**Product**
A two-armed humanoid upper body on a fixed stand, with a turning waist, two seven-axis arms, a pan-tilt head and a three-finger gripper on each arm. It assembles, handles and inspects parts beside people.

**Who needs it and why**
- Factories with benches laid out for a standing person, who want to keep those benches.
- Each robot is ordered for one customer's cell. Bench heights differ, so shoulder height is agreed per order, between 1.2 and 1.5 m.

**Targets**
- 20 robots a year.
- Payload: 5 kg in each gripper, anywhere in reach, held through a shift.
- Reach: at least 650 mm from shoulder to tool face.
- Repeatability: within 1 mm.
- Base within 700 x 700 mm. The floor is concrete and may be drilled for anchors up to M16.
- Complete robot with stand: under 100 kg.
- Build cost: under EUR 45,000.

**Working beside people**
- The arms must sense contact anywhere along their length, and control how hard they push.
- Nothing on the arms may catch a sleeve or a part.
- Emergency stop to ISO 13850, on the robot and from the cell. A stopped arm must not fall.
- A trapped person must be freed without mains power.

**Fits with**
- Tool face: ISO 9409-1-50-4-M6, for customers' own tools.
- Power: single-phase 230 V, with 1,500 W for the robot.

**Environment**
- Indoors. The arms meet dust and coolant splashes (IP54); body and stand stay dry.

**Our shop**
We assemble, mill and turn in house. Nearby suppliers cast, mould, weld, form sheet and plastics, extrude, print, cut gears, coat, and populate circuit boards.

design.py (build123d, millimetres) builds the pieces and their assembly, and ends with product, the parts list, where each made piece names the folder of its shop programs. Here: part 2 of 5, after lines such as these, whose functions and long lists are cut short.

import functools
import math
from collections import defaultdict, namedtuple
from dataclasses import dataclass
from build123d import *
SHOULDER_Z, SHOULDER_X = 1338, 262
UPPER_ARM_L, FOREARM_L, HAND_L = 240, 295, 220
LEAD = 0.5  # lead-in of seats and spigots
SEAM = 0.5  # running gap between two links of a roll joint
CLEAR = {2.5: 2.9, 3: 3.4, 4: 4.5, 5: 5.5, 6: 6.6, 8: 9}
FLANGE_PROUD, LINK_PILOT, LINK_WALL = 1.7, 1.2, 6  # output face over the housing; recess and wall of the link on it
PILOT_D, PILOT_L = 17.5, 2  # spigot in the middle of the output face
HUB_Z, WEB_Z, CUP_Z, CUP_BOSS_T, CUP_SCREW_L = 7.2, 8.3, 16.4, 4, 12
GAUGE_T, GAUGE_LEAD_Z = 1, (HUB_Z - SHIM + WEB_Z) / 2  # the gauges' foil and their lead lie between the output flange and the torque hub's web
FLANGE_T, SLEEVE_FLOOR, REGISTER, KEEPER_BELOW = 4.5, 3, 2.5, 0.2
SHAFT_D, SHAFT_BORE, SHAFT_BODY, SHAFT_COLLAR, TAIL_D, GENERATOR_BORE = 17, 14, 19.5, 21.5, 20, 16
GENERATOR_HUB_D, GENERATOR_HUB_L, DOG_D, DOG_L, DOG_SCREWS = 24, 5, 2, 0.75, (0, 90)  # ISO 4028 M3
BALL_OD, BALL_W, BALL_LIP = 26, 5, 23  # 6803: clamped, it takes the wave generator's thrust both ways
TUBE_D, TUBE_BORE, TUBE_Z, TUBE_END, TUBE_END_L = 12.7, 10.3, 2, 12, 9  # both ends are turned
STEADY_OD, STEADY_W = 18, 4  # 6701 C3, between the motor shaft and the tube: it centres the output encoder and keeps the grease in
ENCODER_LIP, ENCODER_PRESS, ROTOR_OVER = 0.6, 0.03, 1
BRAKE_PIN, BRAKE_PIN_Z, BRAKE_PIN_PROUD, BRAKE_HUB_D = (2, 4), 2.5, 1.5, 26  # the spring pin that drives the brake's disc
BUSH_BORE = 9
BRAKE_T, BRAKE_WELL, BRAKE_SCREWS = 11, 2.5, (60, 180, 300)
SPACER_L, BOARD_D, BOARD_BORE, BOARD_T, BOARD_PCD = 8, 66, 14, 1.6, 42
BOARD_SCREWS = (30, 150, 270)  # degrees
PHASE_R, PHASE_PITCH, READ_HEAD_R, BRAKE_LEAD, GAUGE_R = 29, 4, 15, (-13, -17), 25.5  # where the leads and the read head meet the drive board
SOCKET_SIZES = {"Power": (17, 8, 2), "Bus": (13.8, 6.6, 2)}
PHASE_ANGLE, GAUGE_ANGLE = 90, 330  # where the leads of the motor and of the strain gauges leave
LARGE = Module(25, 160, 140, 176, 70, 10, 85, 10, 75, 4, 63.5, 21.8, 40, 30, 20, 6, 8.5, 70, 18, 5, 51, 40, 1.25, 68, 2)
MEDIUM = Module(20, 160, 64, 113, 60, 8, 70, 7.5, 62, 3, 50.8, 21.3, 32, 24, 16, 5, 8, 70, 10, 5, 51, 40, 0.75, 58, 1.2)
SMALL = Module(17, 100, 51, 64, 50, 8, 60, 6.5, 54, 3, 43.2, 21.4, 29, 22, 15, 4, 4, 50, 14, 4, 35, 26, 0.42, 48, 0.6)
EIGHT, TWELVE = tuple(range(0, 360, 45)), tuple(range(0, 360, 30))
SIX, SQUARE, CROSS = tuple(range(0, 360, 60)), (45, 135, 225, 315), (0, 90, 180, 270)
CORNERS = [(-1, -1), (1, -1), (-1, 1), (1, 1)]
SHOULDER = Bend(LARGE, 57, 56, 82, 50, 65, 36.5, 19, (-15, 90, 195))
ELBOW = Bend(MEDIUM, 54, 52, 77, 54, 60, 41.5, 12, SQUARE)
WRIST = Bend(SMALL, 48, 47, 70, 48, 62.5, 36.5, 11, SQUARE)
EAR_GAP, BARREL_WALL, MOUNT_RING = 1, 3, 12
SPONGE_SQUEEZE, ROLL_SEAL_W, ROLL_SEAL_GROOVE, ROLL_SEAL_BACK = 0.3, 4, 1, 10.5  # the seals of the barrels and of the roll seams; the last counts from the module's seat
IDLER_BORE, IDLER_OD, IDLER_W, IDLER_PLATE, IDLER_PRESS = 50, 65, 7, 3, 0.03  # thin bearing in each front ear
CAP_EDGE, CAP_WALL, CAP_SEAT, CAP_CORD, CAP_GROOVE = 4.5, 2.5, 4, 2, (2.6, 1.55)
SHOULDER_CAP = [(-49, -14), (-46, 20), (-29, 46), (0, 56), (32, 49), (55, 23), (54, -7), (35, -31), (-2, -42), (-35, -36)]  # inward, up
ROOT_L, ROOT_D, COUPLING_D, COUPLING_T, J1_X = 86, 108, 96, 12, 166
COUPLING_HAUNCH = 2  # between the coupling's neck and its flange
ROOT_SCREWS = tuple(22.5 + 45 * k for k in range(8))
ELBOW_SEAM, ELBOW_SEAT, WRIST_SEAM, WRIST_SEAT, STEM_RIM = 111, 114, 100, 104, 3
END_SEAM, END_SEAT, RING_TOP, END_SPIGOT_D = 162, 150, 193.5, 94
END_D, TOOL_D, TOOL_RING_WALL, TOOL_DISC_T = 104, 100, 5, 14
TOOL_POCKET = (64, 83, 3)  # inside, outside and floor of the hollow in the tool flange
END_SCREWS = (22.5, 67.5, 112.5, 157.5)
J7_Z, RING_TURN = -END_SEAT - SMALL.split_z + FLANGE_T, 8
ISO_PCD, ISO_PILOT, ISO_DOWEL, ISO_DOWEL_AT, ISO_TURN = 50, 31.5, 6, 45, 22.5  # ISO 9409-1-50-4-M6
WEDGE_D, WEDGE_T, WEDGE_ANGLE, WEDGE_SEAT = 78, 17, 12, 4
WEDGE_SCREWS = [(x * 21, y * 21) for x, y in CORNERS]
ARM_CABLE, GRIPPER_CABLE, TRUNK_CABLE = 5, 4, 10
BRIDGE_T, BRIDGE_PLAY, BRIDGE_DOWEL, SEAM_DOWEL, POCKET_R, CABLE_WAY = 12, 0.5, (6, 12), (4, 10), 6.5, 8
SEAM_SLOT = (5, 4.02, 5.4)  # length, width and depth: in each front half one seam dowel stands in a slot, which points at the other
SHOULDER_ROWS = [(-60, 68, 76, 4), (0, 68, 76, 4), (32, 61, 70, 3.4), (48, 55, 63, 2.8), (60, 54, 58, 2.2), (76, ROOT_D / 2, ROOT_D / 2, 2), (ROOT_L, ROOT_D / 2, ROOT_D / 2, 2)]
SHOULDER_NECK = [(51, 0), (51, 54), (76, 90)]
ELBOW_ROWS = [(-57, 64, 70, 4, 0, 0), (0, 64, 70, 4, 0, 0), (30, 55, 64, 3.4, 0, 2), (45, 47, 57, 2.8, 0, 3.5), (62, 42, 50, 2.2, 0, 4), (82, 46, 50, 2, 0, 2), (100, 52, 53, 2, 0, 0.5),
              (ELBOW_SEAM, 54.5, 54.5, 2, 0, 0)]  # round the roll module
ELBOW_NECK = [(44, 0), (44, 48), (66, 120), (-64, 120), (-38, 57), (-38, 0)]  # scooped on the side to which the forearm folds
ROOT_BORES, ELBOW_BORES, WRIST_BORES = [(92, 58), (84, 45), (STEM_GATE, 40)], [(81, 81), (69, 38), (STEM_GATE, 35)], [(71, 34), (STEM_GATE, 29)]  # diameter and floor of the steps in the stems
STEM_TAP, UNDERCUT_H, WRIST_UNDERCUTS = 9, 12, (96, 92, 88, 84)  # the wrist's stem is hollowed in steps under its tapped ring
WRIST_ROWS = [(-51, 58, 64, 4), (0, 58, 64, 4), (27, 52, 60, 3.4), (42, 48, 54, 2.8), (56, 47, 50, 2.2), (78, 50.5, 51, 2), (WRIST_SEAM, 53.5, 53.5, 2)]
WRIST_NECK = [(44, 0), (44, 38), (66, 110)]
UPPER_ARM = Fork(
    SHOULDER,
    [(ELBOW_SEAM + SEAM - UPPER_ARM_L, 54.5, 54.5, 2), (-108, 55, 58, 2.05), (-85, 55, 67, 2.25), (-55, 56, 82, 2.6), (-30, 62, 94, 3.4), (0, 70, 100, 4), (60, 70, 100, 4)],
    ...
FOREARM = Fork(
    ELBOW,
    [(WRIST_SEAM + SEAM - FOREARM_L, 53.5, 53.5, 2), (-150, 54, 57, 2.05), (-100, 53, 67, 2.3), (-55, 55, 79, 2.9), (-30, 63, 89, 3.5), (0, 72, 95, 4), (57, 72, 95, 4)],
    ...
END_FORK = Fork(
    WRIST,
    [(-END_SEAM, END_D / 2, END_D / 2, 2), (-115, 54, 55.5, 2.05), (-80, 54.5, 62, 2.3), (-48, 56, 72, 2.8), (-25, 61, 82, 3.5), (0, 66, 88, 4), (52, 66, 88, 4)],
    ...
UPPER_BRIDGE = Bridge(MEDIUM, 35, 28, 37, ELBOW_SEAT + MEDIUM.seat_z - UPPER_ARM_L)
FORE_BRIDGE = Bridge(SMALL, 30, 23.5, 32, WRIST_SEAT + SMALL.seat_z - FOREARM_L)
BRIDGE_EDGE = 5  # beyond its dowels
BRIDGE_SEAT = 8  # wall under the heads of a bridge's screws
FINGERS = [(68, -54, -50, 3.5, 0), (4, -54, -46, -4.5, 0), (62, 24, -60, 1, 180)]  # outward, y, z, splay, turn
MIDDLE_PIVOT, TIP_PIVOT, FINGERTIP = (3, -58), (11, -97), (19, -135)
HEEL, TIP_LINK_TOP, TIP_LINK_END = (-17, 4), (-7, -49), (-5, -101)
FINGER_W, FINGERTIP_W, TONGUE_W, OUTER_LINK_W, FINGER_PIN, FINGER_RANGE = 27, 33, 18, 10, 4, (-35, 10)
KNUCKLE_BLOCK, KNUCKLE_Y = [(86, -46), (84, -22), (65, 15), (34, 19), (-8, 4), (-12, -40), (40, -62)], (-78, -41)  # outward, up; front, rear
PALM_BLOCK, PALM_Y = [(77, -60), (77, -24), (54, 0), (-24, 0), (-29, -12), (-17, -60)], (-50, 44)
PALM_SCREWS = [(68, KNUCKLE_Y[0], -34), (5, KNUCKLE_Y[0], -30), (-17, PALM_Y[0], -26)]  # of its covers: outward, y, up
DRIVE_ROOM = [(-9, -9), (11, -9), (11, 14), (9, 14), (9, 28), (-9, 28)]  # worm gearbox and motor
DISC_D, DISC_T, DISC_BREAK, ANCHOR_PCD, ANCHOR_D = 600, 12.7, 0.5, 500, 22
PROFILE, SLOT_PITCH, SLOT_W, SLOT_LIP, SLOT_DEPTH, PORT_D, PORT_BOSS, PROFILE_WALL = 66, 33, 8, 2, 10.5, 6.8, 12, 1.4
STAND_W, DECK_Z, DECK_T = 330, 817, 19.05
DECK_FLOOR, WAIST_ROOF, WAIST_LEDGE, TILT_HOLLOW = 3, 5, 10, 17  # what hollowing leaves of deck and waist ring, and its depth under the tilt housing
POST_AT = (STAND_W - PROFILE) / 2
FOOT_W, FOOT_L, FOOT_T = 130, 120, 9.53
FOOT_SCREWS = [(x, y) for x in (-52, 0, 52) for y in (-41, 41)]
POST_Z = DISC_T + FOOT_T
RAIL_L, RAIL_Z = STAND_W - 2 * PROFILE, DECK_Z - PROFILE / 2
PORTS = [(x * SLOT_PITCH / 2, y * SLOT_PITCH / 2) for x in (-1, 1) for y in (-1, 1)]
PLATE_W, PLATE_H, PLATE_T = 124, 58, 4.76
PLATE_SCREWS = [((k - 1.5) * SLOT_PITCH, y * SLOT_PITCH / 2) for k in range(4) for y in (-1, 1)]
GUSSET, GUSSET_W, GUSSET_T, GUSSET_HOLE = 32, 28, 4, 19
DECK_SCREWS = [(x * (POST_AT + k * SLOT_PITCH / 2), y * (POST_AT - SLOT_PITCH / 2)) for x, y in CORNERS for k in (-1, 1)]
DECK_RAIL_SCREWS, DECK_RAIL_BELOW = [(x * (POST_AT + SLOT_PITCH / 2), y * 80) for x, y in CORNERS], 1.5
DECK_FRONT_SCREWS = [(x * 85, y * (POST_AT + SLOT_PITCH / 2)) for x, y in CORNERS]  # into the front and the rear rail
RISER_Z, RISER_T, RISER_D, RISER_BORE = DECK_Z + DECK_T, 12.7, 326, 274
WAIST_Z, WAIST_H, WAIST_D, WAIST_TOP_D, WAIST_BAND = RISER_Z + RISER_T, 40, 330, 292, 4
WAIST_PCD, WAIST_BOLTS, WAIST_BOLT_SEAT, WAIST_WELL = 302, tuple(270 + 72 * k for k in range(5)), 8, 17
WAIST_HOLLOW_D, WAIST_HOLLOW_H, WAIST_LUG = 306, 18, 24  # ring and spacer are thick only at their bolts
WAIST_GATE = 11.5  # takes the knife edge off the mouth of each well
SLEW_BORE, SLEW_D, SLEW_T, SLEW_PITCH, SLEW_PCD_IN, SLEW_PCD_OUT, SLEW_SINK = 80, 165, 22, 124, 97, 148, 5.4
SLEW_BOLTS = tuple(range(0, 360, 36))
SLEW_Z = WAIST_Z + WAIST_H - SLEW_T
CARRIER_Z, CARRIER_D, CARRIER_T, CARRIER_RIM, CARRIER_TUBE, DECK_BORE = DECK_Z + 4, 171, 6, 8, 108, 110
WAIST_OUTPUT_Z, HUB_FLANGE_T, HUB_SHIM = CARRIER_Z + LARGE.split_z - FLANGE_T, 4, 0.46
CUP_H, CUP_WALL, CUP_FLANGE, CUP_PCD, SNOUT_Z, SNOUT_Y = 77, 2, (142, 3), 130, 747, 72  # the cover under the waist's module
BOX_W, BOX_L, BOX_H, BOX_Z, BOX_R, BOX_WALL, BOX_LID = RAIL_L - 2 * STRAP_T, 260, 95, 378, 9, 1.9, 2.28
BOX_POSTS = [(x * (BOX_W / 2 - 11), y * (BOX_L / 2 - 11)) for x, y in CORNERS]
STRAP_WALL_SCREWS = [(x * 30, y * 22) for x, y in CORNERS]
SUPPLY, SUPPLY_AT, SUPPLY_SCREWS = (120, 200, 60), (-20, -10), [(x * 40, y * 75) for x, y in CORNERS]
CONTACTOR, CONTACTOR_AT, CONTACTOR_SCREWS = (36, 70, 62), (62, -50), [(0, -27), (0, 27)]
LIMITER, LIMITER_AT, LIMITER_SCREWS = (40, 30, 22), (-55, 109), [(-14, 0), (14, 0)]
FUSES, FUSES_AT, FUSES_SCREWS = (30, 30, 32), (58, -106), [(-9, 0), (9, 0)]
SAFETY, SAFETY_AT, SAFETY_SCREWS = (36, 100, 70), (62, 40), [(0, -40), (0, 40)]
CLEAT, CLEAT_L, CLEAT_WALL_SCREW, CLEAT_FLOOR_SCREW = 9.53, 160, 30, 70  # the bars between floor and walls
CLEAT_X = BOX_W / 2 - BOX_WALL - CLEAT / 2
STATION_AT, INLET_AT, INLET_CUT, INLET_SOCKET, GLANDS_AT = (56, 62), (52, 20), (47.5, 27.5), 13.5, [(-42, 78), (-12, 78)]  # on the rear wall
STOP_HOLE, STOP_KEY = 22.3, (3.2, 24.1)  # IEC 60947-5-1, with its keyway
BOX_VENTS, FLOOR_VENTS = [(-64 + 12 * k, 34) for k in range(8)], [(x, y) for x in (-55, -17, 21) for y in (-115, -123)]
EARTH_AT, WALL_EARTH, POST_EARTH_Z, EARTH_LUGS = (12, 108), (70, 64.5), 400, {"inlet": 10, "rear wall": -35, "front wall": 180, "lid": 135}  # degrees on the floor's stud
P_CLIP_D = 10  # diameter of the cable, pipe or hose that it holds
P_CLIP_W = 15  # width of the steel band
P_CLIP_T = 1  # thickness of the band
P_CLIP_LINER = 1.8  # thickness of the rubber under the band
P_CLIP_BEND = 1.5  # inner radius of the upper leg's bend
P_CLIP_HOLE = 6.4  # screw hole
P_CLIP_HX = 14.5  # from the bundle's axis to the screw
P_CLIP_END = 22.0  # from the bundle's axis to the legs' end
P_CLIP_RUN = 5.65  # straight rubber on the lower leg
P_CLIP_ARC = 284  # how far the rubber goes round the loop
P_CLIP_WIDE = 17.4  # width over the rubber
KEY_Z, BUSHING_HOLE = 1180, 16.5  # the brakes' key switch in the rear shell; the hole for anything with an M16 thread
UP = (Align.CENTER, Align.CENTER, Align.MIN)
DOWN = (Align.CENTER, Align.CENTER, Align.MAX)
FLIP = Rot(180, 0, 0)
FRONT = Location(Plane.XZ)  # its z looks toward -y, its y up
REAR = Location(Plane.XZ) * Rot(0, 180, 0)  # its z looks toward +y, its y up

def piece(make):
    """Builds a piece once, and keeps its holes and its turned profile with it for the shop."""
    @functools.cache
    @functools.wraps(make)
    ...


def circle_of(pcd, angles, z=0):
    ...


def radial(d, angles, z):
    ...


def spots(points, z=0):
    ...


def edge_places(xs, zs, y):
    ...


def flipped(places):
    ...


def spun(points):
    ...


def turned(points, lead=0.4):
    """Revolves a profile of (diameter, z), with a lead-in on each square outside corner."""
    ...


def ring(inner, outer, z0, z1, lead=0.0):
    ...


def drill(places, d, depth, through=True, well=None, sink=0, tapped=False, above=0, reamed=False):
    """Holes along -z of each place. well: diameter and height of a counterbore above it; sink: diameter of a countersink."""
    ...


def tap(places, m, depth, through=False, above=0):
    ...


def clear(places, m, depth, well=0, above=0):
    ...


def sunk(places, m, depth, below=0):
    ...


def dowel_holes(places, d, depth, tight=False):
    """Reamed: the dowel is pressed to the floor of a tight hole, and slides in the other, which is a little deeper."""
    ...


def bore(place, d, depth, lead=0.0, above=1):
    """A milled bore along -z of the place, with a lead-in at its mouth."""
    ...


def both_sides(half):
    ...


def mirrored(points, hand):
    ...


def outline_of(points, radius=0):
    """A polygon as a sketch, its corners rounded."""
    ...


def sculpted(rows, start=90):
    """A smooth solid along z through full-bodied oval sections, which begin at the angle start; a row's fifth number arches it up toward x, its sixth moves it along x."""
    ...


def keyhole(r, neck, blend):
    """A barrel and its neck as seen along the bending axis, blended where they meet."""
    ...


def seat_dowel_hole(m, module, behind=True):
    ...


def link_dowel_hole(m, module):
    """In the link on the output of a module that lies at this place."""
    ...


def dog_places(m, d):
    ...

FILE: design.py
@piece
def make_flexspline(m):
    outer, inner, top = m.teeth_d - 0.3, m.teeth_d - 1.8, m.split_z - 0.3
    with BuildPart() as cup:
        turned([(m.boss_bore, CUP_Z), (m.boss_d, CUP_Z), (m.boss_d, CUP_Z + 0.4), (outer - 4, CUP_Z + 0.4), (outer, CUP_Z + 2.4), (outer, top), (inner, top),
                (inner, CUP_Z + 2.8), (inner - 3.4, CUP_Z + 1.1), (m.boss_d, CUP_Z + 1.1), (m.boss_d, CUP_Z + CUP_BOSS_T), (m.boss_bore, CUP_Z + CUP_BOSS_T)], 0)
        clear(circle_of(m.boss_pcd, EIGHT, CUP_Z + CUP_BOSS_T), m.boss_screw, CUP_BOSS_T)
    return cup.part


@piece
def make_wave_generator(m):
    low, top, outer, balls = m.spline_z + 0.5, m.split_z - 0.5, m.teeth_d - 2.1, 0.82 * m.teeth_d
    with BuildPart() as plug:
        turned([(GENERATOR_BORE, m.nose_z), (GENERATOR_HUB_D, m.nose_z), (GENERATOR_HUB_D, low), (outer, low), (outer, top), (balls + 3, top), (balls + 3, top - 2),
                (balls - 3, top - 2), (balls - 3, top), (20.5, top), (20.5, m.floor_z - BALL_W), (GENERATOR_BORE, m.floor_z - BALL_W)], 0)
        tap(dog_places(m, GENERATOR_HUB_D), 3, (GENERATOR_HUB_D - GENERATOR_BORE) / 2 + 0.5, through=True)
    return plug.part


@piece
def make_stator(m):
    low, high, coil_in, coil_out = m.stator_z, m.stator_z + m.stack, m.gap_d + 2.6, m.stator_d - 4
    with BuildPart() as stator:
        turned([(m.gap_d, low), (coil_in, low), (coil_in + 1, low - m.end_turns), (coil_out - 1, low - m.end_turns), (coil_out, low), (m.stator_d, low), (m.stator_d, high),
                (coil_out, high), (coil_out - 1, high + m.end_turns), (coil_in + 1, high + m.end_turns), (coil_in, high), (m.gap_d, high)], 0)
    return stator.part


@piece
def make_rotor(m):
    with BuildPart() as rotor:
        ring(m.rotor_bore, m.gap_d - 1.2, m.stator_z - ROTOR_OVER, m.stator_z + m.stack + ROTOR_OVER)
    return rotor.part


@piece
def make_lip_seal(shaft, seat, width):
    """Its lip is drawn 0.2 into the shaft, its rim 0.1 into the seat."""
    with BuildPart() as seal:
        turned([(shaft + 1, 0), (seat + 0.2, 0), (seat + 0.2, width), (seat - 2, width), (seat - 2, 1.2), (shaft + 2.4, 1.2), (shaft + 1.6, width), (shaft - 0.4, width),
                (shaft - 0.4, width - 0.6)], 0)
    return seal.part


@piece
def make_shim(inner, outer, thickness, pcd, angles, m):
    with BuildPart() as shim:
        ring(inner, outer, 0, thickness)
        clear(circle_of(pcd, angles, thickness), m, thickness)
    return shim.part


@piece
def make_strain_gauges(m):
    with BuildPart() as gauges:
        ring(m.gauge_bore, m.bore - 16, WEB_Z - GAUGE_T, WEB_Z)
    return gauges.part


@piece
def make_brake_body(m):
    room, way = m.brake_d - 11, BRAKE_HUB_D + 1
    with BuildPart() as body:
        turned([(way, 0), (m.brake_d, 0), (m.brake_d, BRAKE_T), (way, BRAKE_T), (way, 3.6), (room, 3.6), (room, 1.4), (way, 1.4)], 0)
        clear(circle_of(m.brake_pcd, BRAKE_SCREWS, BRAKE_T - BRAKE_WELL), 2.5, BRAKE_T - BRAKE_WELL, well=BRAKE_WELL)
        tap(circle_of(BOARD_PCD, BOARD_SCREWS, BRAKE_T), 2.5, BRAKE_T - 3.6, through=True)
        drill(circle_of(2 * m.lead_r + 2, [PHASE_ANGLE], BRAKE_T), 8, BRAKE_T)  # the motor's leads pass here
    return body.part


@piece
def make_cable_bush():
    """Lines each mouth of a cable tube."""
    seat = TUBE_BORE + 0.09
    with BuildPart() as bush:
        turned([(BUSH_BORE, -1), (13, -1), (13, 0), (seat, 0), (seat, 3.5), (BUSH_BORE, 3.5)], 0)
    return bush.part


@piece
def make_brake_disc(m):
    """It floats on the shaft between the brake's plates; the shaft's pin stands in its keyway."""
    with BuildPart() as disc:
        turned([(TAIL_D, 0.5), (BRAKE_HUB_D, 0.5), (BRAKE_HUB_D, 1.6), (m.brake_d - 12, 1.6), (m.brake_d - 12, 3.4), (BRAKE_HUB_D, 3.4), (BRAKE_HUB_D, 7), (TAIL_D, 7)], 0)
        Box(TAIL_D / 2 + BRAKE_PIN_PROUD + 0.3, BRAKE_PIN[0] + 0.08, BRAKE_T, align=(Align.MIN, Align.CENTER, Align.MIN), mode=Mode.SUBTRACT)
    return disc.part


@piece
def make_motor_encoder():
    """Pressed on until its lip meets the shaft's end, on z = 0; the lip also keeps the steady bearing in."""
    seat = TAIL_D - 0.03 - ENCODER_PRESS
    with BuildPart() as encoder:
        turned([(seat, -1.9), (34, -1.9), (34, ENCODER_LIP), (STEADY_OD - 1.5, ENCODER_LIP), (STEADY_OD - 1.5, 0), (seat, 0)], 0)
    return encoder.part


@piece
def make_output_encoder():
    """Pressed on until its lip meets the tube's end, on z = 0."""
    seat = TUBE_END - 0.01 - ENCODER_PRESS
    with BuildPart() as encoder:
        turned([(seat, -2.3), (14.5, -2.3), (14.5, -1.4), (24, -1.4), (24, ENCODER_LIP), (TUBE_BORE, ENCODER_LIP), (TUBE_BORE, 0), (seat, 0)], 0)
    return encoder.part


@piece
def make_socket(kind):
    """A socket with its plug in it; the wires come from -y."""
    w, l, h = SOCKET_SIZES[kind]
    with BuildPart() as socket:
        Box(w, l, h, align=UP)
        with Locations((0, -l / 2, h)):  # the latch
            Box(w / 2, l, 0.5, align=DOWN, mode=Mode.SUBTRACT)
    return socket.part


@piece
def make_read_head():
    """Hangs under the drive board, with one chip over each encoder ring."""
    with BuildPart() as head:
        with Locations((12.5, 0, 0)):
            Box(9, 10, 1.5, align=DOWN)
        with Locations((READ_HEAD_R, 0, 0)):
            Box(4, 10, SPACER_L - 3.5, align=DOWN)
    return head.part


# ================================================================ arm: housings
def barrel_and_stem(rows, neck, r, half, blend):
    """The outside of a T housing; its ends are dished for the ears that swing over them."""
    add(sculpted(rows))
    extrude(keyhole(r, neck, blend), amount=100, both=True, mode=Mode.INTERSECT)
    with BuildSketch(Plane.XZ) as dish:
        with BuildLine():
            Line((0, half), (r + 3, half))
            RadiusArc((r + 3, half), (r + 23, half + 20), -20)
            Polyline((r + 23, half + 20), (r + 23, half + 40), (0, half + 40), (0, half))
        make_face()
    cutter = Solid.revolve(dish.sketch.face(), 360, Axis.Z)
    add([FRONT * Rot(0, 0, -90) * cutter, REAR * Rot(0, 0, -90) * cutter], mode=Mode.SUBTRACT)


def bend_module(b):
    """Where a bending module lies in its housing, and in its fork."""
    return FRONT * Pos(0, 0, -b.output)


def roll_module(m, seat):
    return Pos(0, 0, seat + m.seat_z) * FLIP


def module_room(b):
    """The barrel's inside: the module comes from behind onto a tapped ring, the idler hub closes the front."""
    m = b.module
    seat = b.output - m.seat_z
    bore(REAR * Pos(0, 0, b.half), 2 * (b.r - BARREL_WALL), b.half - seat - FLANGE_T, LEAD)
    bore(REAR * Pos(0, 0, b.half), m.mount_d + 0.1, b.half - seat)
    bore(REAR * Pos(0, 0, seat), m.mount_pcd - 8, MOUNT_RING + 1)
    bore(FRONT * Pos(0, 0, b.half), 2 * (b.r - BARREL_WALL) - 2, b.half + seat - MOUNT_RING)
    bore(FRONT * Pos(0, 0, b.half), 2 * (b.r - BARREL_WALL), IDLER_PLATE + 2, LEAD)
    tap([REAR * p for p in circle_of(m.mount_pcd, m.bolts, seat)], 4, MOUNT_RING, through=True)
    seat_dowel_hole(m, bend_module(b))


def roll_seat(m, seam, seat, bores, hollowed=False):
    """The stem's top: a spigot that runs in the fork's mouth, and the seat of the roll module."""
    add(spun([(0, seam - 1), (m.mount_d / 2 + STEM_RIM, seam - 1), (m.mount_d / 2 + STEM_RIM, seat + STEM_RIM), (0, seat + STEM_RIM)]))
    bore(Pos(0, 0, seat + STEM_RIM), m.mount_d + 0.1, STEM_RIM, LEAD)
    for d, floor in bores:
        bore(Pos(0, 0, seat), d, seat - floor)
    tap(circle_of(m.mount_pcd, m.bolts, seat), 4, STEM_TAP, through=hollowed)
    seat_dowel_hole(m, roll_module(m, seat))


@piece
def make_shoulder_housing():
    with BuildPart() as housing:
        barrel_and_stem(SHOULDER_ROWS, both_sides(SHOULDER_NECK), SHOULDER.r, SHOULDER.half, 20)
        bore(Pos(0, 0, ROOT_L), COUPLING_D + 0.05, COUPLING_T, LEAD)
        for d, floor in ROOT_BORES:
            bore(Pos(0, 0, ROOT_L), d, ROOT_L - floor)
        module_room(SHOULDER)
        sunk(radial(ROOT_D, ROOT_SCREWS, ROOT_L - COUPLING_T / 2), 4, (ROOT_D - COUPLING_D) / 2 + 1)
    return housing.part


@piece
def make_elbow_housing(hand):
    with BuildPart() as housing:
        barrel_and_stem([(*row[:5], hand * row[5]) for row in ELBOW_ROWS], mirrored(ELBOW_NECK, hand), ELBOW.r, ELBOW.half, 30)
        roll_seat(MEDIUM, ELBOW_SEAM, ELBOW_SEAT, ELBOW_BORES)
        module_room(ELBOW)
    return housing.part


@piece
def make_wrist_housing():
    with BuildPart() as housing:
        barrel_and_stem(WRIST_ROWS, both_sides(WRIST_NECK), WRIST.r, WRIST.half, 30)
        roll_seat(SMALL, WRIST_SEAM, WRIST_SEAT, WRIST_BORES, hollowed=True)
        for k, d in enumerate(WRIST_UNDERCUTS, 1):
            bore(Pos(0, 0, WRIST_SEAT - STEM_TAP), d, k * UNDERCUT_H, above=0)
        module_room(WRIST)
    return housing.part


@piece
def make_idler_hub(b):
    """Pressed into the barrel's front; the front ear's bearing floats on it. Plugs are reached, and a puller grips it, through its bore."""
    outer, seat, low, shoulder, top = 2 * (b.r - BARREL_WALL) + 0.09, IDLER_BORE - 0.02, -IDLER_PLATE - 2, EAR_GAP - 0.3, EAR_GAP + IDLER_W
    with BuildPart() as hub:
        turned([(outer - 7, low), (outer, low), (outer, 0), (IDLER_BORE + 4, 0), (IDLER_BORE + 4, shoulder), (seat, shoulder), (seat, top),
                (IDLER_BORE - 6, top), (IDLER_BORE - 6, -IDLER_PLATE + 0.5), (outer - 7, -IDLER_PLATE + 0.5)])
    return hub.part


@piece
def make_shoulder_coupling():
    """Carries the shoulder housing on the J1 output, through the torso's wall."""
    m, face = LARGE, SHOULDER_X - ROOT_L - J1_X
    neck = m.output_d - 2
    with BuildPart() as coupling:
        turned([(PILOT_D + 0.05, 0), (neck, 0), (neck, face - COUPLING_HAUNCH), (neck + 2 * COUPLING_HAUNCH, face), (COUPLING_D, face), (COUPLING_D, face + COUPLING_T),
                (m.output_pcd + 8, face + COUPLING_T), (m.output_pcd + 8, LINK_WALL), (PILOT_D + 0.05, LINK_WALL)])
        clear(flipped(circle_of(m.output_pcd, m.bolts)), 4, LINK_WALL)
        link_dowel_hole(m, FLIP)
        tap(radial(COUPLING_D, ROOT_SCREWS, face + COUPLING_T / 2), 4, (COUPLING_D - m.output_pcd - 8) / 2 + 0.5, through=True)
    return coupling.part


# ================================================================ arm: forks
def cap_places(b, z):
    return circle_of(2 * (b.ear_r - CAP_EDGE), b.cap_screws, z)


def seam_dowels(f, side=1):
    """On the seam of the rear half, or of the front half."""
    return [(FRONT if side > 0 else REAR) * Pos(s * f.dowels[0], f.dowels[1], 0) for s in (-1, 1)]

def fork_half(f, side, hand=1):
    """What the front (side -1) and rear half (side 1) of a fork share; hand -1 mirrors it for the other arm."""
    b, mouth = f.bend, f.rows[0][0]
    facing = REAR if side > 0 else FRONT
    add(sculpted(f.rows, -90 * side))
    extrude(keyhole(b.ear_r, mirrored(f.neck, hand), 14), amount=b.ear, dir=(0, side, 0), mode=Mode.INTERSECT)
    slot = outline_of(mirrored([*f.crotch, (80, 80), (-80, 80)], hand))
    extrude(FRONT * slot, amount=b.half + EAR_GAP, both=True, mode=Mode.SUBTRACT)
    for d, top in f.bores:
        bore(Pos(0, 0, mouth) * FLIP * Rot(0, 0, 90 * side), d, top - mouth, LEAD * (d == f.bores[0][0]))
    for depth, corners in f.pockets:
        with BuildSketch() as pocket:
            add(outline_of(mirrored(corners, hand)))
            offset(amount=POCKET_R)
        extrude(FRONT * pocket.sketch, amount=depth, both=True, mode=Mode.SUBTRACT)
    inner = facing * Pos(0, 0, b.half + EAR_GAP) * FLIP
    if side < 0:
        bore(inner, IDLER_OD - IDLER_PRESS, IDLER_W, LEAD)
        bore(inner, IDLER_OD - 4, b.ear)
        bore(facing * Pos(0, 0, b.ear), 2 * b.room, b.ear - b.half - EAR_GAP - IDLER_W - 2)
        tap([REAR * Pos(-hand * x, z, 0) for x, z, _ in f.ties], 4, 13.5)
    else:
        m, floor = b.module, b.output + LINK_WALL
        bore(inner, m.gear_d + 2, b.output - LINK_PILOT - b.half - EAR_GAP)
        bore(facing * Pos(0, 0, b.output - LINK_PILOT) * FLIP, m.output_d + 0.05, LINK_PILOT, above=0.5)
        bore(facing * Pos(0, 0, b.ear), 2 * b.room, b.ear - floor)
        bore(facing * Pos(0, 0, floor), 20, LINK_WALL + 1)
        clear([facing * p for p in circle_of(m.output_pcd, m.bolts, floor)], 4, LINK_WALL)
        link_dowel_hole(m, bend_module(b))
        for x, z, seat in f.ties:
            clear([REAR * Pos(-hand * x, z, seat)], 4, seat, well=b.ear - seat)
        start, end = (Vector(0, y, z) for y, z in f.way)
        drill([Location(Plane(start, z_dir=start - end))], CABLE_WAY - 1, (start - end).length, above=10)
    tap([facing * p for p in cap_places(b, b.ear)], 2.5, 8)
    first, second = seam_dowels(f, side)
    dowel_holes([first, second] if side > 0 else [first], SEAM_DOWEL[0], SEAM_DOWEL[1] / 2, tight=side > 0)
    if side < 0:
        with BuildSketch(second) as slot:
            SlotOverall(*SEAM_SLOT[:2])
        extrude(slot.sketch, amount=-SEAM_SLOT[2], mode=Mode.SUBTRACT)


def seal_groove(f, bridge):
    """Diameter and top of the groove that holds the roll seal in a fork's mouth."""
    return f.bores[0][0] + 2 * ROLL_SEAL_GROOVE, bridge.z - bridge.module.seat_z + ROLL_SEAL_BACK


def bridge_seat(f, bridge, side):
    """A bridge lies free in a slot. A dowel and a diamond pin in each half carry it, and two screws draw it to the rear half."""
    with BuildSketch() as slot:
        with Locations((0, bridge.z - LINK_PILOT + BRIDGE_T / 2)):
            SlotCenterToCenter(2 * (bridge.dowels + BRIDGE_EDGE), BRIDGE_T + BRIDGE_PLAY)
    floor = bridge.half + (0 if side > 0 else 0.1)
    extrude(FRONT * slot.sketch, amount=floor, both=True, mode=Mode.SUBTRACT)
    dowel_holes(flipped(bridge_edge(bridge, bridge.dowels, side * floor)), BRIDGE_DOWEL[0], BRIDGE_DOWEL[1] / 2)
    if side > 0:
        clear(bridge_screws(bridge), 5, BRIDGE_SEAT, well=36)
    d, top = seal_groove(f, bridge)
    bore(Pos(0, 0, top) * Rot(0, 0, -90 * side), d, ROLL_SEAL_W, above=0)


def bridge_edge(bridge, x, y):
    return edge_places((-x, x), [bridge.z - LINK_PILOT + BRIDGE_T / 2], y)


def bridge_screws(bridge):
    return bridge_edge(bridge, bridge.screws, bridge.half + BRIDGE_SEAT)


def bridge_dowels(bridge):
    """In the bridge's own coordinates."""
    return [Pos(0, 0, -bridge.z) * p for side in (-1, 1) for p in bridge_edge(bridge, bridge.dowels, side * bridge.half)]


@piece
def make_upper_arm(side):
    with BuildPart() as half:
        fork_half(UPPER_ARM, side)
        bridge_seat(UPPER_ARM, UPPER_BRIDGE, side)
    return half.part


@piece
def make_forearm(side, hand):
    with BuildPart() as half:
        fork_half(FOREARM, side, hand)
        bridge_seat(FOREARM, FORE_BRIDGE, side)
    return half.part


@piece
def make_end_fork(side):
    with BuildPart() as half:
        fork_half(END_FORK, side)
        if side > 0:
            sunk(end_screws(END_D + 0.4), 4, (END_D - END_SPIGOT_D) / 2 + 1)
    return half.part


def end_screws(d):
    return radial(d, END_SCREWS, -(END_SEAM + END_SEAT) / 2)


@piece
def make_bridge(bridge):
    """Sits on a roll module's output, between the halves of the fork above it."""
    m, top = bridge.module, BRIDGE_T - LINK_PILOT
    with BuildPart() as plate:
        with BuildSketch(Plane.XY.offset(-LINK_PILOT)):
            Rectangle(2 * (bridge.dowels + BRIDGE_EDGE), 2 * bridge.half)
        extrude(amount=BRIDGE_T)
        bore(Pos(0, 0, -LINK_PILOT) * FLIP, m.output_d + 0.05, LINK_PILOT)
        bore(Pos(0, 0, top), 18, BRIDGE_T)
        with BuildSketch(Plane.XY.offset(top)):  # the cable's way to the rear ear
            with Locations((0, bridge.half / 2 + 3)):
                SlotCenterToCenter(bridge.half + 6, CABLE_WAY + 1, rotation=90)
        extrude(amount=-CABLE_WAY, mode=Mode.SUBTRACT)
        clear(circle_of(m.output_pcd, m.bolts, LINK_WALL), 4, LINK_WALL, well=top - LINK_WALL)
        tap([Pos(0, -BRIDGE_SEAT, -bridge.z) * p for p in bridge_screws(bridge)], 5, 9.5)
        dowel_holes(bridge_dowels(bridge), BRIDGE_DOWEL[0], BRIDGE_DOWEL[1] / 2, tight=True)
        link_dowel_hole(m, FLIP)
    return plate.part


# ================================================================ arm: caps and tool end
def cap_seal_d(b):
    return round(2 * b.room + 3)


def cap_inside(b, height):
    """Room, pilot, O-ring groove and rim screws of a cap."""
    add(spun([(0, 1), (b.room - 0.25, 1), (b.room - 0.25, -1.2), (0, -1.2)]))
    bore(FLIP, 2 * b.room - 3.5, height, above=2)
    inner, outer, depth = *((cap_seal_d(b) + CAP_CORD + s * CAP_GROOVE[0]) / 2 for s in (-1, 1)), CAP_GROOVE[1]
    add(spun([(inner, -1), (outer, -1), (outer, depth), (inner, depth)]), mode=Mode.SUBTRACT)
    clear(cap_places(b, CAP_SEAT), 2.5, CAP_SEAT, well=b.cap_h)


@piece
def make_cap(b):
    with BuildPart() as cap:
        Cylinder(b.ear_r, b.cap_h, align=UP)
        fillet(cap.edges().sort_by(Axis.Z)[-1], 4.5)
        cap_inside(b, b.cap_h - CAP_WALL + 0.5)
        if b is WRIST:  # gaps in the pilot let the lead into the ear, whichever way the cap is put on
            with Locations(circle_of(2 * b.room, CROSS)):
                Box(CABLE_WAY, CABLE_WAY, b.cap_h, align=DOWN, mode=Mode.SUBTRACT)
    return cap.part


@piece
def make_shoulder_cap(hand):
    """A taller, egg-shaped cap whose face leans back at the top."""
    b = SHOULDER
    with BuildPart() as cap:
        with BuildSketch():
            with BuildLine():
                Spline(*mirrored(SHOULDER_CAP, -hand), periodic=True)
            make_face()
        extrude(amount=2 * b.cap_h, dir=(0, 0, 1))
        split(bisect_by=Plane((0, 0, b.cap_h - 3), z_dir=(0, 0.08, 1)), keep=Keep.BOTTOM)
        fillet(cap.faces().sort_by(Axis.Z)[-1].edges(), 7)
        cap_inside(b, 10)
    return cap.part


@piece
def make_end_housing():
    """Holds the J7 module in the end fork's mouth."""
    m, low = SMALL, SEAM - RING_TOP
    with BuildPart() as housing:
        turned([(m.gear_d + 0.1, -END_SEAT), (END_SPIGOT_D, -END_SEAT), (END_SPIGOT_D, -END_SEAM), (END_D, -END_SEAM), (END_D, -END_SEAM - 2), (TOOL_D + 1, low), (TOOL_D - 4, low),
                (TOOL_D - 4, -END_SEAM - 3), (m.gear_d + 0.1, -END_SEAM - 3)])
        tap(circle_of(m.mount_pcd, m.bolts, -END_SEAT), 4, 9.5)
        tap(end_screws(END_SPIGOT_D), 4, 7.5)
        seat_dowel_hole(m, Pos(0, 0, J7_Z), behind=False)
    return housing.part


@piece
def make_tool_flange():
    """Its face follows ISO 9409-1-50-4-M6."""
    m, top, disc = SMALL, J7_Z + HAND_L, TOOL_D - 2 * TOOL_RING_WALL - 0.05
    with BuildPart() as flange:
        turned([(ISO_PILOT, 0), (disc, 0), (disc, TOOL_DISC_T), (m.output_d + 4, TOOL_DISC_T), (m.output_d + 4, top + LINK_PILOT), (m.output_d + 0.05, top + LINK_PILOT),
                (m.output_d + 0.05, top), (26, top), (26, 6), (ISO_PILOT, 6)], 0.3)
        with BuildSketch(Plane.XY.offset(TOOL_POCKET[2])):
            Circle(TOOL_POCKET[1] / 2)
            Circle(TOOL_POCKET[0] / 2, mode=Mode.SUBTRACT)
        extrude(amount=TOOL_DISC_T, mode=Mode.SUBTRACT)
        clear(flipped(circle_of(m.output_pcd, m.bolts, top - LINK_WALL)), 4, LINK_WALL, well=top - LINK_WALL)
        link_dowel_hole(m, Pos(0, 0, top))
        tap(flipped(circle_of(ISO_PCD, [ISO_TURN + a for a in CROSS])), 6, 11.5)
        drill(flipped(circle_of(ISO_PCD, [ISO_TURN + ISO_DOWEL_AT])), ISO_DOWEL, 8, through=False, reamed=True)
    return flange.part


@piece
def make_tool_ring():
    with BuildPart() as sleeve:
        ring(TOOL_D - 2 * TOOL_RING_WALL, TOOL_D, 0, HAND_L - RING_TOP, LEAD)
        tap(radial(TOOL_D, SIX, 9), 4, TOOL_RING_WALL + 0.5, through=True)
    return sleeve.part


WEDGE_FACE = Pos(0, 0, -WEDGE_T) * Rot(0, WEDGE_ANGLE, 0)


@piece
def make_wedge():
    """The gripper's coupling, which cants it toward the body; its spigot and holes follow ISO 9409-1-50-4-M6."""
    with BuildPart() as wedge:
        turned([(20, 4), (ISO_PILOT - 0.03, 4), (ISO_PILOT - 0.03, 0), (WEDGE_D, 0), (WEDGE_D, -WEDGE_T - 10), (20, -WEDGE_T - 10)])
        split(bisect_by=Plane(WEDGE_FACE), keep=Keep.TOP)
        clear(flipped(circle_of(ISO_PCD, CROSS, -WEDGE_SEAT)), 6, WEDGE_SEAT, well=WEDGE_T + 5)
        dowel_holes(circle_of(ISO_PCD, [ISO_DOWEL_AT]), ISO_DOWEL, ISO_DOWEL, tight=True)
        tap([WEDGE_FACE * p * FLIP for p in spots(WEDGE_SCREWS)], 4, 8)
    return wedge.part


SIDE_VIEW = Plane.YZ  # a finger's sketches: inward and up


def moved(point, by):
    return point[0] + by[0], point[1] + by[1]


def hull(points, r):
    with BuildSketch() as shape:
        if len(points) == 2:
            with BuildLine():
                Line(*points)
            SlotArc(Edge.make_line(*points), 2 * r)
        else:
            add(outline_of(points))
            offset(amount=r)
    return shape.sketch


def layer(sketch, x0, x1, mode=Mode.ADD):
    extrude(SIDE_VIEW.offset(x0) * sketch, amount=x1 - x0, dir=(1, 0, 0), mode=mode)


def pins(points, d, x0, x1, mode=Mode.ADD):
    add([Solid.make_cylinder(d / 2, x1 - x0, Plane((x0, y, z), z_dir=(1, 0, 0))) for y, z in points], mode=mode)


def finger_place(hand, x, y, z, splay, turn):
    return Pos(hand * x, y, z) * Rot(0, -hand * splay, 0) * Rot(0, 0, turn)


def palm_screws(hand):
    return [FRONT * Pos(hand * x, z, -y) for x, y, z in PALM_SCREWS]


@piece
def make_gripper_palm(hand):
    with BuildPart() as palm:
        for corners, (front, rear), end in ((KNUCKLE_BLOCK, KNUCKLE_Y, 0), (PALM_BLOCK, PALM_Y, -1)):
            extrude(FRONT * Pos(0, 0, -front) * outline_of(mirrored(corners, hand), 8), amount=rear - front, dir=(0, 1, 0))
            chamfer(palm.faces().sort_by(Axis.Y)[end].edges(), 6)
        swing = Solid.extrude(SIDE_VIEW.offset(-FINGER_W / 2 - 0.5) * outline_of([(-40, -30), (18, -30), (18, 10), (-10, 10), (-10, -3), (-40, -3)]).face(), (FINGER_W + 1, 0, 0))
        link = Solid.extrude(SIDE_VIEW.offset(-OUTER_LINK_W / 2 - 0.2) * outline_of([(-40, -30), (0, -30), (0, 10), (-23, 10), (-40, -3)]).face(), (OUTER_LINK_W + 0.4, 0, 0))
        drive = Solid.extrude(SIDE_VIEW.offset(-TONGUE_W / 2) * outline_of(DRIVE_ROOM).face(), (TONGUE_W, 0, 0))
        pivot = Solid.make_cylinder(FINGER_PIN / 2 + 0.05, TONGUE_W, Plane((-TONGUE_W / 2, *HEEL), z_dir=(1, 0, 0)))
        for finger in FINGERS:
            for room in (swing, link, drive, pivot):
                add(finger_place(hand, *finger) * room, mode=Mode.SUBTRACT)
        bore(Pos(0, 0, 0), 16, 12)  # socket of its lead
        clear(flipped(spots(WEDGE_SCREWS, -10)), 4, 10, well=62)
        tap(palm_screws(hand), 3, 6)
    return palm.part


@piece
def make_finger_drive():
    with BuildPart() as drive:
        layer(outline_of(DRIVE_ROOM), -TONGUE_W / 2, TONGUE_W / 2)
        layer(outline_of([(-9, -9), (-4, -9), (-9, -2)]), -TONGUE_W / 2, TONGUE_W / 2, Mode.SUBTRACT)
        pins([(0, 0)], 6.1, -TONGUE_W, TONGUE_W, Mode.SUBTRACT)
    return drive.part


@piece
def make_first_phalanx():
    with BuildPart() as phalanx:
        layer(hull([(0, 0), (5, -22), MIDDLE_PIVOT, TIP_LINK_TOP, (-6, -24)], 7), -FINGER_W / 2, FINGER_W / 2)
        layer(outline_of([(-30, 12), (20, 12), (20, -16), (4, -18), (4, -44), (20, -46), (20, -70), (-30, -70)]), -TONGUE_W / 2 - 0.2, TONGUE_W / 2 + 0.2, Mode.SUBTRACT)
        pins([MIDDLE_PIVOT, TIP_LINK_TOP], FINGER_PIN + 0.1, -FINGER_W, FINGER_W, Mode.SUBTRACT)
        pins([(0, 0)], 6, -FINGER_W / 2, FINGER_W / 2)
    return phalanx.part


@piece
def make_middle_phalanx():
    heel = moved(MIDDLE_PIVOT, HEEL)
    with BuildPart() as phalanx:
        layer(hull([MIDDLE_PIVOT, TIP_PIVOT], 7), -TONGUE_W / 2, TONGUE_W / 2)
        layer(hull([heel, MIDDLE_PIVOT, (4, -72)], 4.5), -TONGUE_W / 2, TONGUE_W / 2)
        layer(outline_of([(-30, -40), (-6, -40), (-6, -66), (-30, -66)]), -OUTER_LINK_W / 2 - 0.2, OUTER_LINK_W / 2 + 0.2, Mode.SUBTRACT)
        layer(hull([(8, -74), (11, -83)], 5.5), -FINGER_W / 2, FINGER_W / 2)
        pins([heel, TIP_PIVOT], FINGER_PIN + 0.1, -FINGER_W, FINGER_W, Mode.SUBTRACT)
        pins([MIDDLE_PIVOT], FINGER_PIN, -FINGER_W / 2, FINGER_W / 2)
    return phalanx.part


@piece
def make_fingertip():
    with BuildPart() as tip:
        layer(hull([TIP_LINK_END, TIP_PIVOT, FINGERTIP, (12, -133)], 5), -FINGER_W / 2, FINGER_W / 2)
        layer(hull([(2, -113), (14, -113), FINGERTIP, (12, -133)], 4.5), -FINGERTIP_W / 2, FINGERTIP_W / 2)
        layer(outline_of([(-15, -85), (25, -85), (25, -106), (0, -106), (0, -96), (-15, -96)]), -TONGUE_W / 2 - 0.2, TONGUE_W / 2 + 0.2, Mode.SUBTRACT)
        layer(outline_of([(-15, -108), (5, -108), (12, -124), (-15, -124)]), -5, 5, Mode.SUBTRACT)
        pins([TIP_LINK_END], FINGER_PIN + 0.1, -FINGER_W, FINGER_W, Mode.SUBTRACT)
        pins([TIP_PIVOT], FINGER_PIN, -FINGER_W / 2, FINGER_W / 2)
    return tip.part


@piece
def make_finger_pad():
    along = (Vector(*FINGERTIP) - Vector(*TIP_PIVOT)).normalized()
    across, start = Vector(-along.Y, along.X), Vector(*TIP_PIVOT)
    with BuildPart() as pad:
        layer(outline_of([tuple(start + along * a + across * b)[:2] for a, b in ((12, 5), (38, 5), (37, 7.5), (13, 7.5))]), -FINGER_W / 2 + 1, FINGER_W / 2 - 1)
    return pad.part


@piece
def make_outer_link():
    ends = [HEEL, moved(MIDDLE_PIVOT, HEEL)]
    with BuildPart() as link:
        layer(hull(ends, 4), -OUTER_LINK_W / 2, OUTER_LINK_W / 2)
        layer(outline_of([(-25, -24), (-5, -24), (-5, -44), (-25, -44)]), -1.5, 1.5, Mode.SUBTRACT)
        pins(ends, FINGER_PIN, -TONGUE_W / 2, TONGUE_W / 2)
    return link.part


@piece
def make_tip_link():
    inner, outer = FINGER_W / 2 + 0.2, FINGER_W / 2 + 2.7
    with BuildPart() as link:
        pins([TIP_LINK_END], FINGER_PIN, -outer, outer)
        for s in (-1, 1):
            layer(hull([TIP_LINK_TOP, TIP_LINK_END], 3.5), *sorted((s * inner, s * outer)))
            pins([TIP_LINK_TOP], FINGER_PIN, *sorted((s * (TONGUE_W / 2 + 0.4), s * outer)))
    return link.part


# ================================================================ stand
def flat(sketch, thickness):
    extrude(sketch, amount=thickness, dir=(0, 0, 1))


def plate_outline(w, h, r, centre=(0, 0)):
    with BuildSketch() as outline:
        with Locations(centre):
            RectangleRounded(w, h, r)
    return outline.sketch


@piece
def make_base_disc():
    with BuildPart() as disc:
        Cylinder(DISC_D / 2, DISC_T, align=UP)
        drill(circle_of(ANCHOR_PCD, CROSS, DISC_T), ANCHOR_D, DISC_T)
        chamfer(disc.edges().group_by(Axis.Z)[-1], DISC_BREAK)
        tap([Pos(x * POST_AT, y * POST_AT) * p for x, y in CORNERS for p in spots(FOOT_SCREWS, DISC_T)], 6, DISC_T, through=True)
    return disc.part


@piece
def make_foot_plate():
    with BuildPart() as foot:
        flat(plate_outline(FOOT_W, FOOT_L, 7), FOOT_T)
        clear(spots(FOOT_SCREWS, FOOT_T), 6, FOOT_T)
        sunk(flipped(spots(PORTS)), 8, FOOT_T)
    return foot.part


def profile_section():
    """Two 8 mm slots in each face, four screw ports, and hollows between them."""
    edge, at, lip, floor = PROFILE / 2, SLOT_PITCH / 2, PROFILE / 2 - SLOT_LIP, PROFILE / 2 - SLOT_DEPTH
    skin, side = edge - PROFILE_WALL, at + 8 + PROFILE_WALL
    slot = both_sides([(SLOT_W / 2, edge + 1), (SLOT_W / 2, lip), (8, lip), (8, floor + 4.5), (3.5, floor)])
    with BuildSketch() as section:
        RectangleRounded(PROFILE, PROFILE, 2)
        with PolarLocations(0, 4):
            add([Pos(s * at, 0) * outline_of(slot) for s in (-1, 1)], mode=Mode.SUBTRACT)
            add(outline_of([(side, side), (skin, side), (skin, skin), (side, skin)], 0.8), mode=Mode.SUBTRACT)
        web = at - 8 - PROFILE_WALL
        arm = [(web, skin), (web, floor + 3.9), (floor + 3.9, web), (skin, web)]
        add(outline_of(both_sides(arm + [(x, -y) for x, y in reversed(arm)])), mode=Mode.SUBTRACT)
        with Locations(PORTS):
            Circle(PORT_BOSS / 2)
            Circle(PORT_D / 2, mode=Mode.SUBTRACT)
    return section.sketch


@piece
def make_post():
    length = DECK_Z - POST_Z
    with BuildPart() as post:
        flat(profile_section(), length)
        tap(flipped(spots(PORTS)), 8, 18)
        tap(spots([p for p in PORTS if p[1] > 0], length), 8, 18)
        clear([Pos(PROFILE / 2, -SLOT_PITCH / 2, length - SLOT_PITCH / 2) * Rot(0, 90, 0)], 8, PROFILE)
    return post.part


@piece
def make_rail():
    with BuildPart() as rail:
        flat(profile_section(), RAIL_L)
        tap(flipped(spots(PORTS)) + spots(PORTS, RAIL_L), 8, 18)
    return rail.part


@piece
def make_joining_plate():
    with BuildPart() as plate:
        flat(plate_outline(PLATE_W, PLATE_H, 2), PLATE_T)
        clear(spots(PLATE_SCREWS, PLATE_T), 6, PLATE_T)
    return plate.part


@piece
def make_slot_nut():
    """Its shoulders bear under the slot's lips, on z = 0."""
    with BuildPart() as nut:
        extrude(Plane.YZ * outline_of(both_sides([(3.2, -6.4), (6.75, -3), (6.75, 0), (3.9, 0), (3.9, 1.2)])), amount=11, both=True)
        tap([Pos(0, 0, 1.2)], 6, 7.6, through=True)
    return nut.part


@piece
def make_gusset():
    """Its legs run along +x and -z from the corner."""
    with BuildPart() as gusset:
        extrude(FRONT * outline_of([(0, 0), (GUSSET, 0), (GUSSET, -GUSSET_T), (GUSSET_T, -GUSSET), (0, -GUSSET)]), amount=GUSSET_W / 2, both=True)
        with Locations((GUSSET_T, 0, -GUSSET_T)):
            Box(GUSSET, GUSSET_W - 6, GUSSET, align=(Align.MIN, Align.CENTER, Align.MAX), mode=Mode.SUBTRACT)
        clear(GUSSET_SCREWS, 6, GUSSET_T)
    return gusset.part


GUSSET_SCREWS = [Pos(GUSSET_HOLE, 0, -GUSSET_T) * FLIP, Pos(GUSSET_T, 0, -GUSSET_HOLE) * Rot(0, 90, 0)]


@piece
def make_deck():
    with BuildPart() as deck:
        flat(plate_outline(STAND_W + 2, STAND_W + 2, 3), DECK_T)
        with BuildSketch() as pockets:
            Circle(WAIST_PCD / 2 - 3)
            Circle(CUP_FLANGE[0] / 2 + 1, mode=Mode.SUBTRACT)
            Rectangle(STAND_W, 8, mode=Mode.SUBTRACT)
            Rectangle(8, STAND_W, mode=Mode.SUBTRACT)
            with Locations(circle_of(WAIST_PCD, WAIST_BOLTS[1:])):
                Circle(12, mode=Mode.SUBTRACT)
            with Locations(circle_of(WAIST_PCD, WAIST_BOLTS[:1])):
                Circle(20, mode=Mode.SUBTRACT)
            fillet(pockets.vertices(), 10)
            with GridLocations(2 * POST_AT + 8, 2 * POST_AT + 25, 2, 2):
                RectangleRounded(48, 31, 10)
        extrude(amount=DECK_T - DECK_FLOOR, mode=Mode.SUBTRACT)
        bore(FLIP, DECK_BORE, DECK_T + 1)
        tap(flipped(circle_of(CUP_PCD, SQUARE)), 4, 9)
        sunk(spots(DECK_SCREWS, DECK_T), 8, DECK_T)
        sunk(spots(DECK_RAIL_SCREWS + DECK_FRONT_SCREWS, DECK_T), 6, DECK_T, DECK_RAIL_BELOW)
        tap(circle_of(WAIST_PCD, WAIST_BOLTS, DECK_T), 8, DECK_T, through=True)
    return deck.part


def lugged_hollow():
    with BuildSketch() as hollow:
        Circle(WAIST_HOLLOW_D / 2)
        with Locations(circle_of(WAIST_PCD, WAIST_BOLTS)):
            Circle(WAIST_LUG / 2, mode=Mode.SUBTRACT)
        fillet(hollow.vertices().filter_by(lambda v: abs(v.Y) > 1), 10)
    return hollow.sketch


@piece
def make_waist_spacer():
    with BuildPart() as spacer:
        Cylinder(RISER_D / 2, RISER_T, align=UP)
        extrude(lugged_hollow(), amount=RISER_T, mode=Mode.SUBTRACT)
        clear(circle_of(WAIST_PCD, WAIST_BOLTS, RISER_T), 8, RISER_T)
    return spacer.part


@piece
def make_waist_ring():
    seat = WAIST_H - SLEW_T - CARRIER_T
    with BuildPart() as cone:
        turned([(0, 0), (WAIST_D, 0), (WAIST_D, WAIST_BAND), (WAIST_TOP_D, WAIST_H), (0, WAIST_H)], 0)
        bore(Pos(0, 0, WAIST_H), CARRIER_D + 0.1, WAIST_H - seat, LEAD)
        bore(Pos(0, 0, seat), SLEW_PITCH + 10, seat + 1)
        bore(FLIP, RISER_BORE, seat - WAIST_LEDGE)
        with BuildSketch():  # hollowed from below
            Circle(RISER_BORE / 2)
            Circle(CARRIER_D / 2 + 5, mode=Mode.SUBTRACT)
        extrude(amount=WAIST_H - WAIST_ROOF, mode=Mode.SUBTRACT)
        with BuildSketch():
            add(lugged_hollow())
            Circle(CARRIER_D / 2 + 5, mode=Mode.SUBTRACT)
        extrude(amount=WAIST_HOLLOW_H, mode=Mode.SUBTRACT)
        tap(circle_of(SLEW_PCD_OUT, SLEW_BOLTS, seat), 5, WAIST_LEDGE, through=True)
        drill(circle_of(WAIST_PCD, WAIST_BOLTS, WAIST_BOLT_SEAT), CLEAR[8], WAIST_BOLT_SEAT, well=(WAIST_WELL, WAIST_H - WAIST_BOLT_SEAT))
        with Locations(circle_of(WAIST_PCD, WAIST_BOLTS, WAIST_BOLT_SEAT)):
            Box(WAIST_WELL, WAIST_GATE, WAIST_H, align=(Align.MIN, Align.CENTER, Align.MIN), mode=Mode.SUBTRACT)
    return cone.part


WAIST_MODULE = Rot(0, 180, 0)  # it hangs from its output face


@piece
def make_waist_carrier():
    """The waist bearing's seat and the module's pilot are bored in one chucking, so that both bearings share one axis."""
    m, top, seat, pilot = LARGE, SLEW_Z - CARRIER_Z, SLEW_D + 0.02, LARGE.gear_d + 0.03
    with BuildPart() as carrier:
        turned([(pilot, 0), (CARRIER_TUBE, 0), (CARRIER_TUBE, top - CARRIER_T), (CARRIER_D, top - CARRIER_T), (CARRIER_D, top + CARRIER_RIM), (seat, top + CARRIER_RIM), (seat, top),
                (SLEW_PITCH + 10, top), (SLEW_PITCH + 10, top - 1), (pilot, top - 1)])
        tap(flipped(circle_of(m.mount_pcd, m.bolts)), 4, 9.5)
        seat_dowel_hole(m, Pos(0, 0, WAIST_OUTPUT_Z - CARRIER_Z) * WAIST_MODULE, behind=False)
        clear(circle_of(SLEW_PCD_OUT, SLEW_BOLTS, top), 5, CARRIER_T)
    return carrier.part


@piece
def make_waist_cover():
    """Shuts the waist's motor and board in under the deck."""
    (flange, t), outer, snout = CUP_FLANGE, DECK_BORE + 2 * CUP_WALL, REAR * Pos(0, SNOUT_Z - DECK_Z, SNOUT_Y)
    with BuildPart() as cover:
        turned([(0, -CUP_H), (outer, -CUP_H), (outer, -t), (flange, -t), (flange, 0), (0, 0)], 0)
        extrude(snout * Pos(0, 0.5) * plate_outline(TRUNK_CABLE + 2 * CUP_WALL, TRUNK_CABLE + 2 * CUP_WALL + 1, 1), amount=-SNOUT_Y / 2)
        bore(Location(), DECK_BORE, CUP_H - CUP_WALL)
        drill([snout * Pos(0, 0.5, 0)], TRUNK_CABLE, SNOUT_Y / 2)
        clear(circle_of(CUP_PCD, SQUARE), 4, t)
    return cover.part

@piece
def make_slewing_ring(outer):
    edge = SLEW_PITCH + (1 if outer else -1)
    with BuildPart() as part:
        seat = SLEW_D if outer else SLEW_BORE
        turned([(seat, 0), (edge, 0), (edge, 6), (edge + 10, SLEW_T / 2), (edge, SLEW_T - 6), (edge, SLEW_T), (seat, SLEW_T)], 0)
        if outer:
            clear(circle_of(SLEW_PCD_OUT, SLEW_BOLTS, SLEW_T - SLEW_SINK), 5, SLEW_T - SLEW_SINK, well=SLEW_SINK)
        else:
            tap(circle_of(SLEW_PCD_IN, SLEW_BOLTS, SLEW_T), 5, SLEW_T, through=True)
    return part.part


@piece
def make_waist_hub():
    """Centred in the slewing ring, and on the rim of the waist module's output."""
    m, top = LARGE, SLEW_Z + SLEW_T + HUB_SHIM - WAIST_OUTPUT_Z
    with BuildPart() as hub:
        turned([(24, 0), (m.output_d + 0.03, 0), (m.output_d + 0.03, -LINK_PILOT), (SLEW_BORE - 0.02, -LINK_PILOT), (SLEW_BORE - 0.02, top), (SLEW_PITCH - 12, top),
                (SLEW_PITCH - 12, top + HUB_FLANGE_T), (m.output_pcd + 10, top + HUB_FLANGE_T), (m.output_pcd + 10, LINK_WALL), (24, LINK_WALL)])
        clear(flipped(circle_of(m.output_pcd, m.bolts)), 4, LINK_WALL)
        link_dowel_hole(m, WAIST_MODULE)
        clear(circle_of(SLEW_PCD_IN, SLEW_BOLTS, top + HUB_FLANGE_T), 5, HUB_FLANGE_T)
    return hub.part


@piece
def make_waist_shim():
    """Its thickness is picked at assembly, so that the waist hub strains neither bearing."""
    with BuildPart() as shim:
        ring(SLEW_BORE + 1, SLEW_PITCH - 12, 0, HUB_SHIM)
        clear(circle_of(SLEW_PCD_IN, SLEW_BOLTS, HUB_SHIM), 5, HUB_SHIM)
    return shim.part


def make_p_clip_band():
    r, b = P_CLIP_D / 2 + P_CLIP_LINER + P_CLIP_T / 2, P_CLIP_BEND + P_CLIP_T / 2  # to the middle of the band: the loop, the upper leg's bend
    zl, zu = r + P_CLIP_T / 2, 1.5 * P_CLIP_T + 0.2
    fall = math.asin((zl - zu - b) / (r + b))
    xb = (r + b) * math.cos(fall)
    deg = math.degrees(fall)
    with BuildPart() as band:
        with BuildLine(Plane.XZ) as path:
            Line((P_CLIP_END, P_CLIP_T / 2), (0, P_CLIP_T / 2))
            CenterArc((0, zl), r, -90, -270 - deg)
            CenterArc((xb, zu + b), b, 180 - deg, 90 + deg)
            Line((xb, zu), (P_CLIP_END, zu))
        with BuildSketch(Plane(origin=(P_CLIP_END, 0, P_CLIP_T / 2), x_dir=(0, 1, 0), z_dir=(-1, 0, 0))):
            Rectangle(P_CLIP_W, P_CLIP_T)
        sweep(path=path.line)
        with Locations((P_CLIP_HX, 0)):
            Cylinder(P_CLIP_HOLE / 2, 10, mode=Mode.SUBTRACT)
        fillet(band.edges().filter_by(Axis.Z).group_by(Axis.X)[-1], 0.4 * P_CLIP_W)  # the legs' rounded ends
    return band.part


def make_p_clip_liner():
    r = P_CLIP_D / 2 + P_CLIP_LINER  # the band's inside
    zl = r + P_CLIP_T
    with BuildPart() as liner:
        with BuildSketch(Plane.YZ) as channel:  # a channel that grips the band's edges
            with Locations((0, (P_CLIP_T + P_CLIP_LINER - 0.8) / 2)):
                Rectangle(P_CLIP_WIDE, P_CLIP_T + P_CLIP_LINER + 0.8)
            with Locations((0, P_CLIP_T / 2)):
                Rectangle(P_CLIP_W + 0.1, P_CLIP_T + 0.1, mode=Mode.SUBTRACT)
            with Locations((0, -0.5)):
                Rectangle(P_CLIP_W - 4, 1.2, mode=Mode.SUBTRACT)
        extrude(amount=P_CLIP_RUN)
        revolve(channel.sketch, axis=Axis((0, 0, zl), (0, 1, 0)), revolution_arc=P_CLIP_ARC)
        split(bisect_by=Plane.XY)  # the screw presses the lips flat on the face below
    return liner.part


# ================================================================ supply box
def wall_places(points):
    """Places on the outside of a box wall's end, which looks toward +y."""
    return [REAR * Pos(-x, z, BOX_L / 2) for x, z in points]


BOX_SIDE_SCREWS = [Pos(s * (BOX_W / 2 - BOX_WALL), y, BOX_H / 2 + z) * Rot(0, -90 * s, 0) for s in (-1, 1) for y, z in STRAP_WALL_SCREWS if y > 0]
CLEAT_SCREWS = [Pos(s * BOX_W / 2, CLEAT_WALL_SCREW, CLEAT / 2) * Rot(0, 90 * s, 0) for s in (-1, 1)]
WALL_STUD = Pos(BOX_W / 2, *WALL_EARTH) * Rot(0, 90, 0)


def keyed_round(less=0.0):
    """The stop button's hole, or its barrel."""
    with BuildSketch() as outline:
        Circle((STOP_HOLE - less) / 2)
        Rectangle(STOP_KEY[0] - less, STOP_KEY[1] - (STOP_HOLE + less) / 2, align=(Align.CENTER, Align.MIN))
    return outline.sketch


@piece
def make_box_wall(rear):
    with BuildPart() as wall:
        with BuildSketch():
            RectangleRounded(BOX_W, BOX_L, BOX_R)
            RectangleRounded(BOX_W - 2 * BOX_WALL, BOX_L - 2 * BOX_WALL, BOX_R - BOX_WALL, mode=Mode.SUBTRACT)
        extrude(amount=BOX_H)
        split(bisect_by=Plane((0, 0.25, 0), z_dir=(0, 1, 0)))
        clear([*BOX_SIDE_SCREWS, *CLEAT_SCREWS, WALL_STUD], 4, BOX_WALL)
        if rear:
            drill(wall_places([*GLANDS_AT, STATION_AT]), BUSHING_HOLE, BOX_WALL)
            with BuildSketch(*wall_places([INLET_AT])):
                Rectangle(*INLET_CUT)
            with BuildSketch(*wall_places(BOX_VENTS)):
                SlotOverall(44, 5, rotation=90)
            extrude(amount=-BOX_WALL, mode=Mode.SUBTRACT)
    return wall.part


BOX_UNITS = {"Power supply": (SUPPLY_AT, SUPPLY_SCREWS), "Safety contactor": (CONTACTOR_AT, CONTACTOR_SCREWS), "Fuse block": (FUSES_AT, FUSES_SCREWS), "Safety controller": (SAFETY_AT, SAFETY_SCREWS),
             "Inrush limiter": (LIMITER_AT, LIMITER_SCREWS)}
BOX_FLOOR_SCREWS = [moved(at, p) for at, screws in BOX_UNITS.values() for p in screws] + [(x * CLEAT_X, y * CLEAT_FLOOR_SCREW) for x, y in CORNERS]


@piece
def make_box_lid():
    with BuildPart() as lid:
        flat(plate_outline(BOX_W, BOX_L, BOX_R), BOX_LID)
        clear(spots(BOX_POSTS, BOX_LID), 4, BOX_LID)
    return lid.part
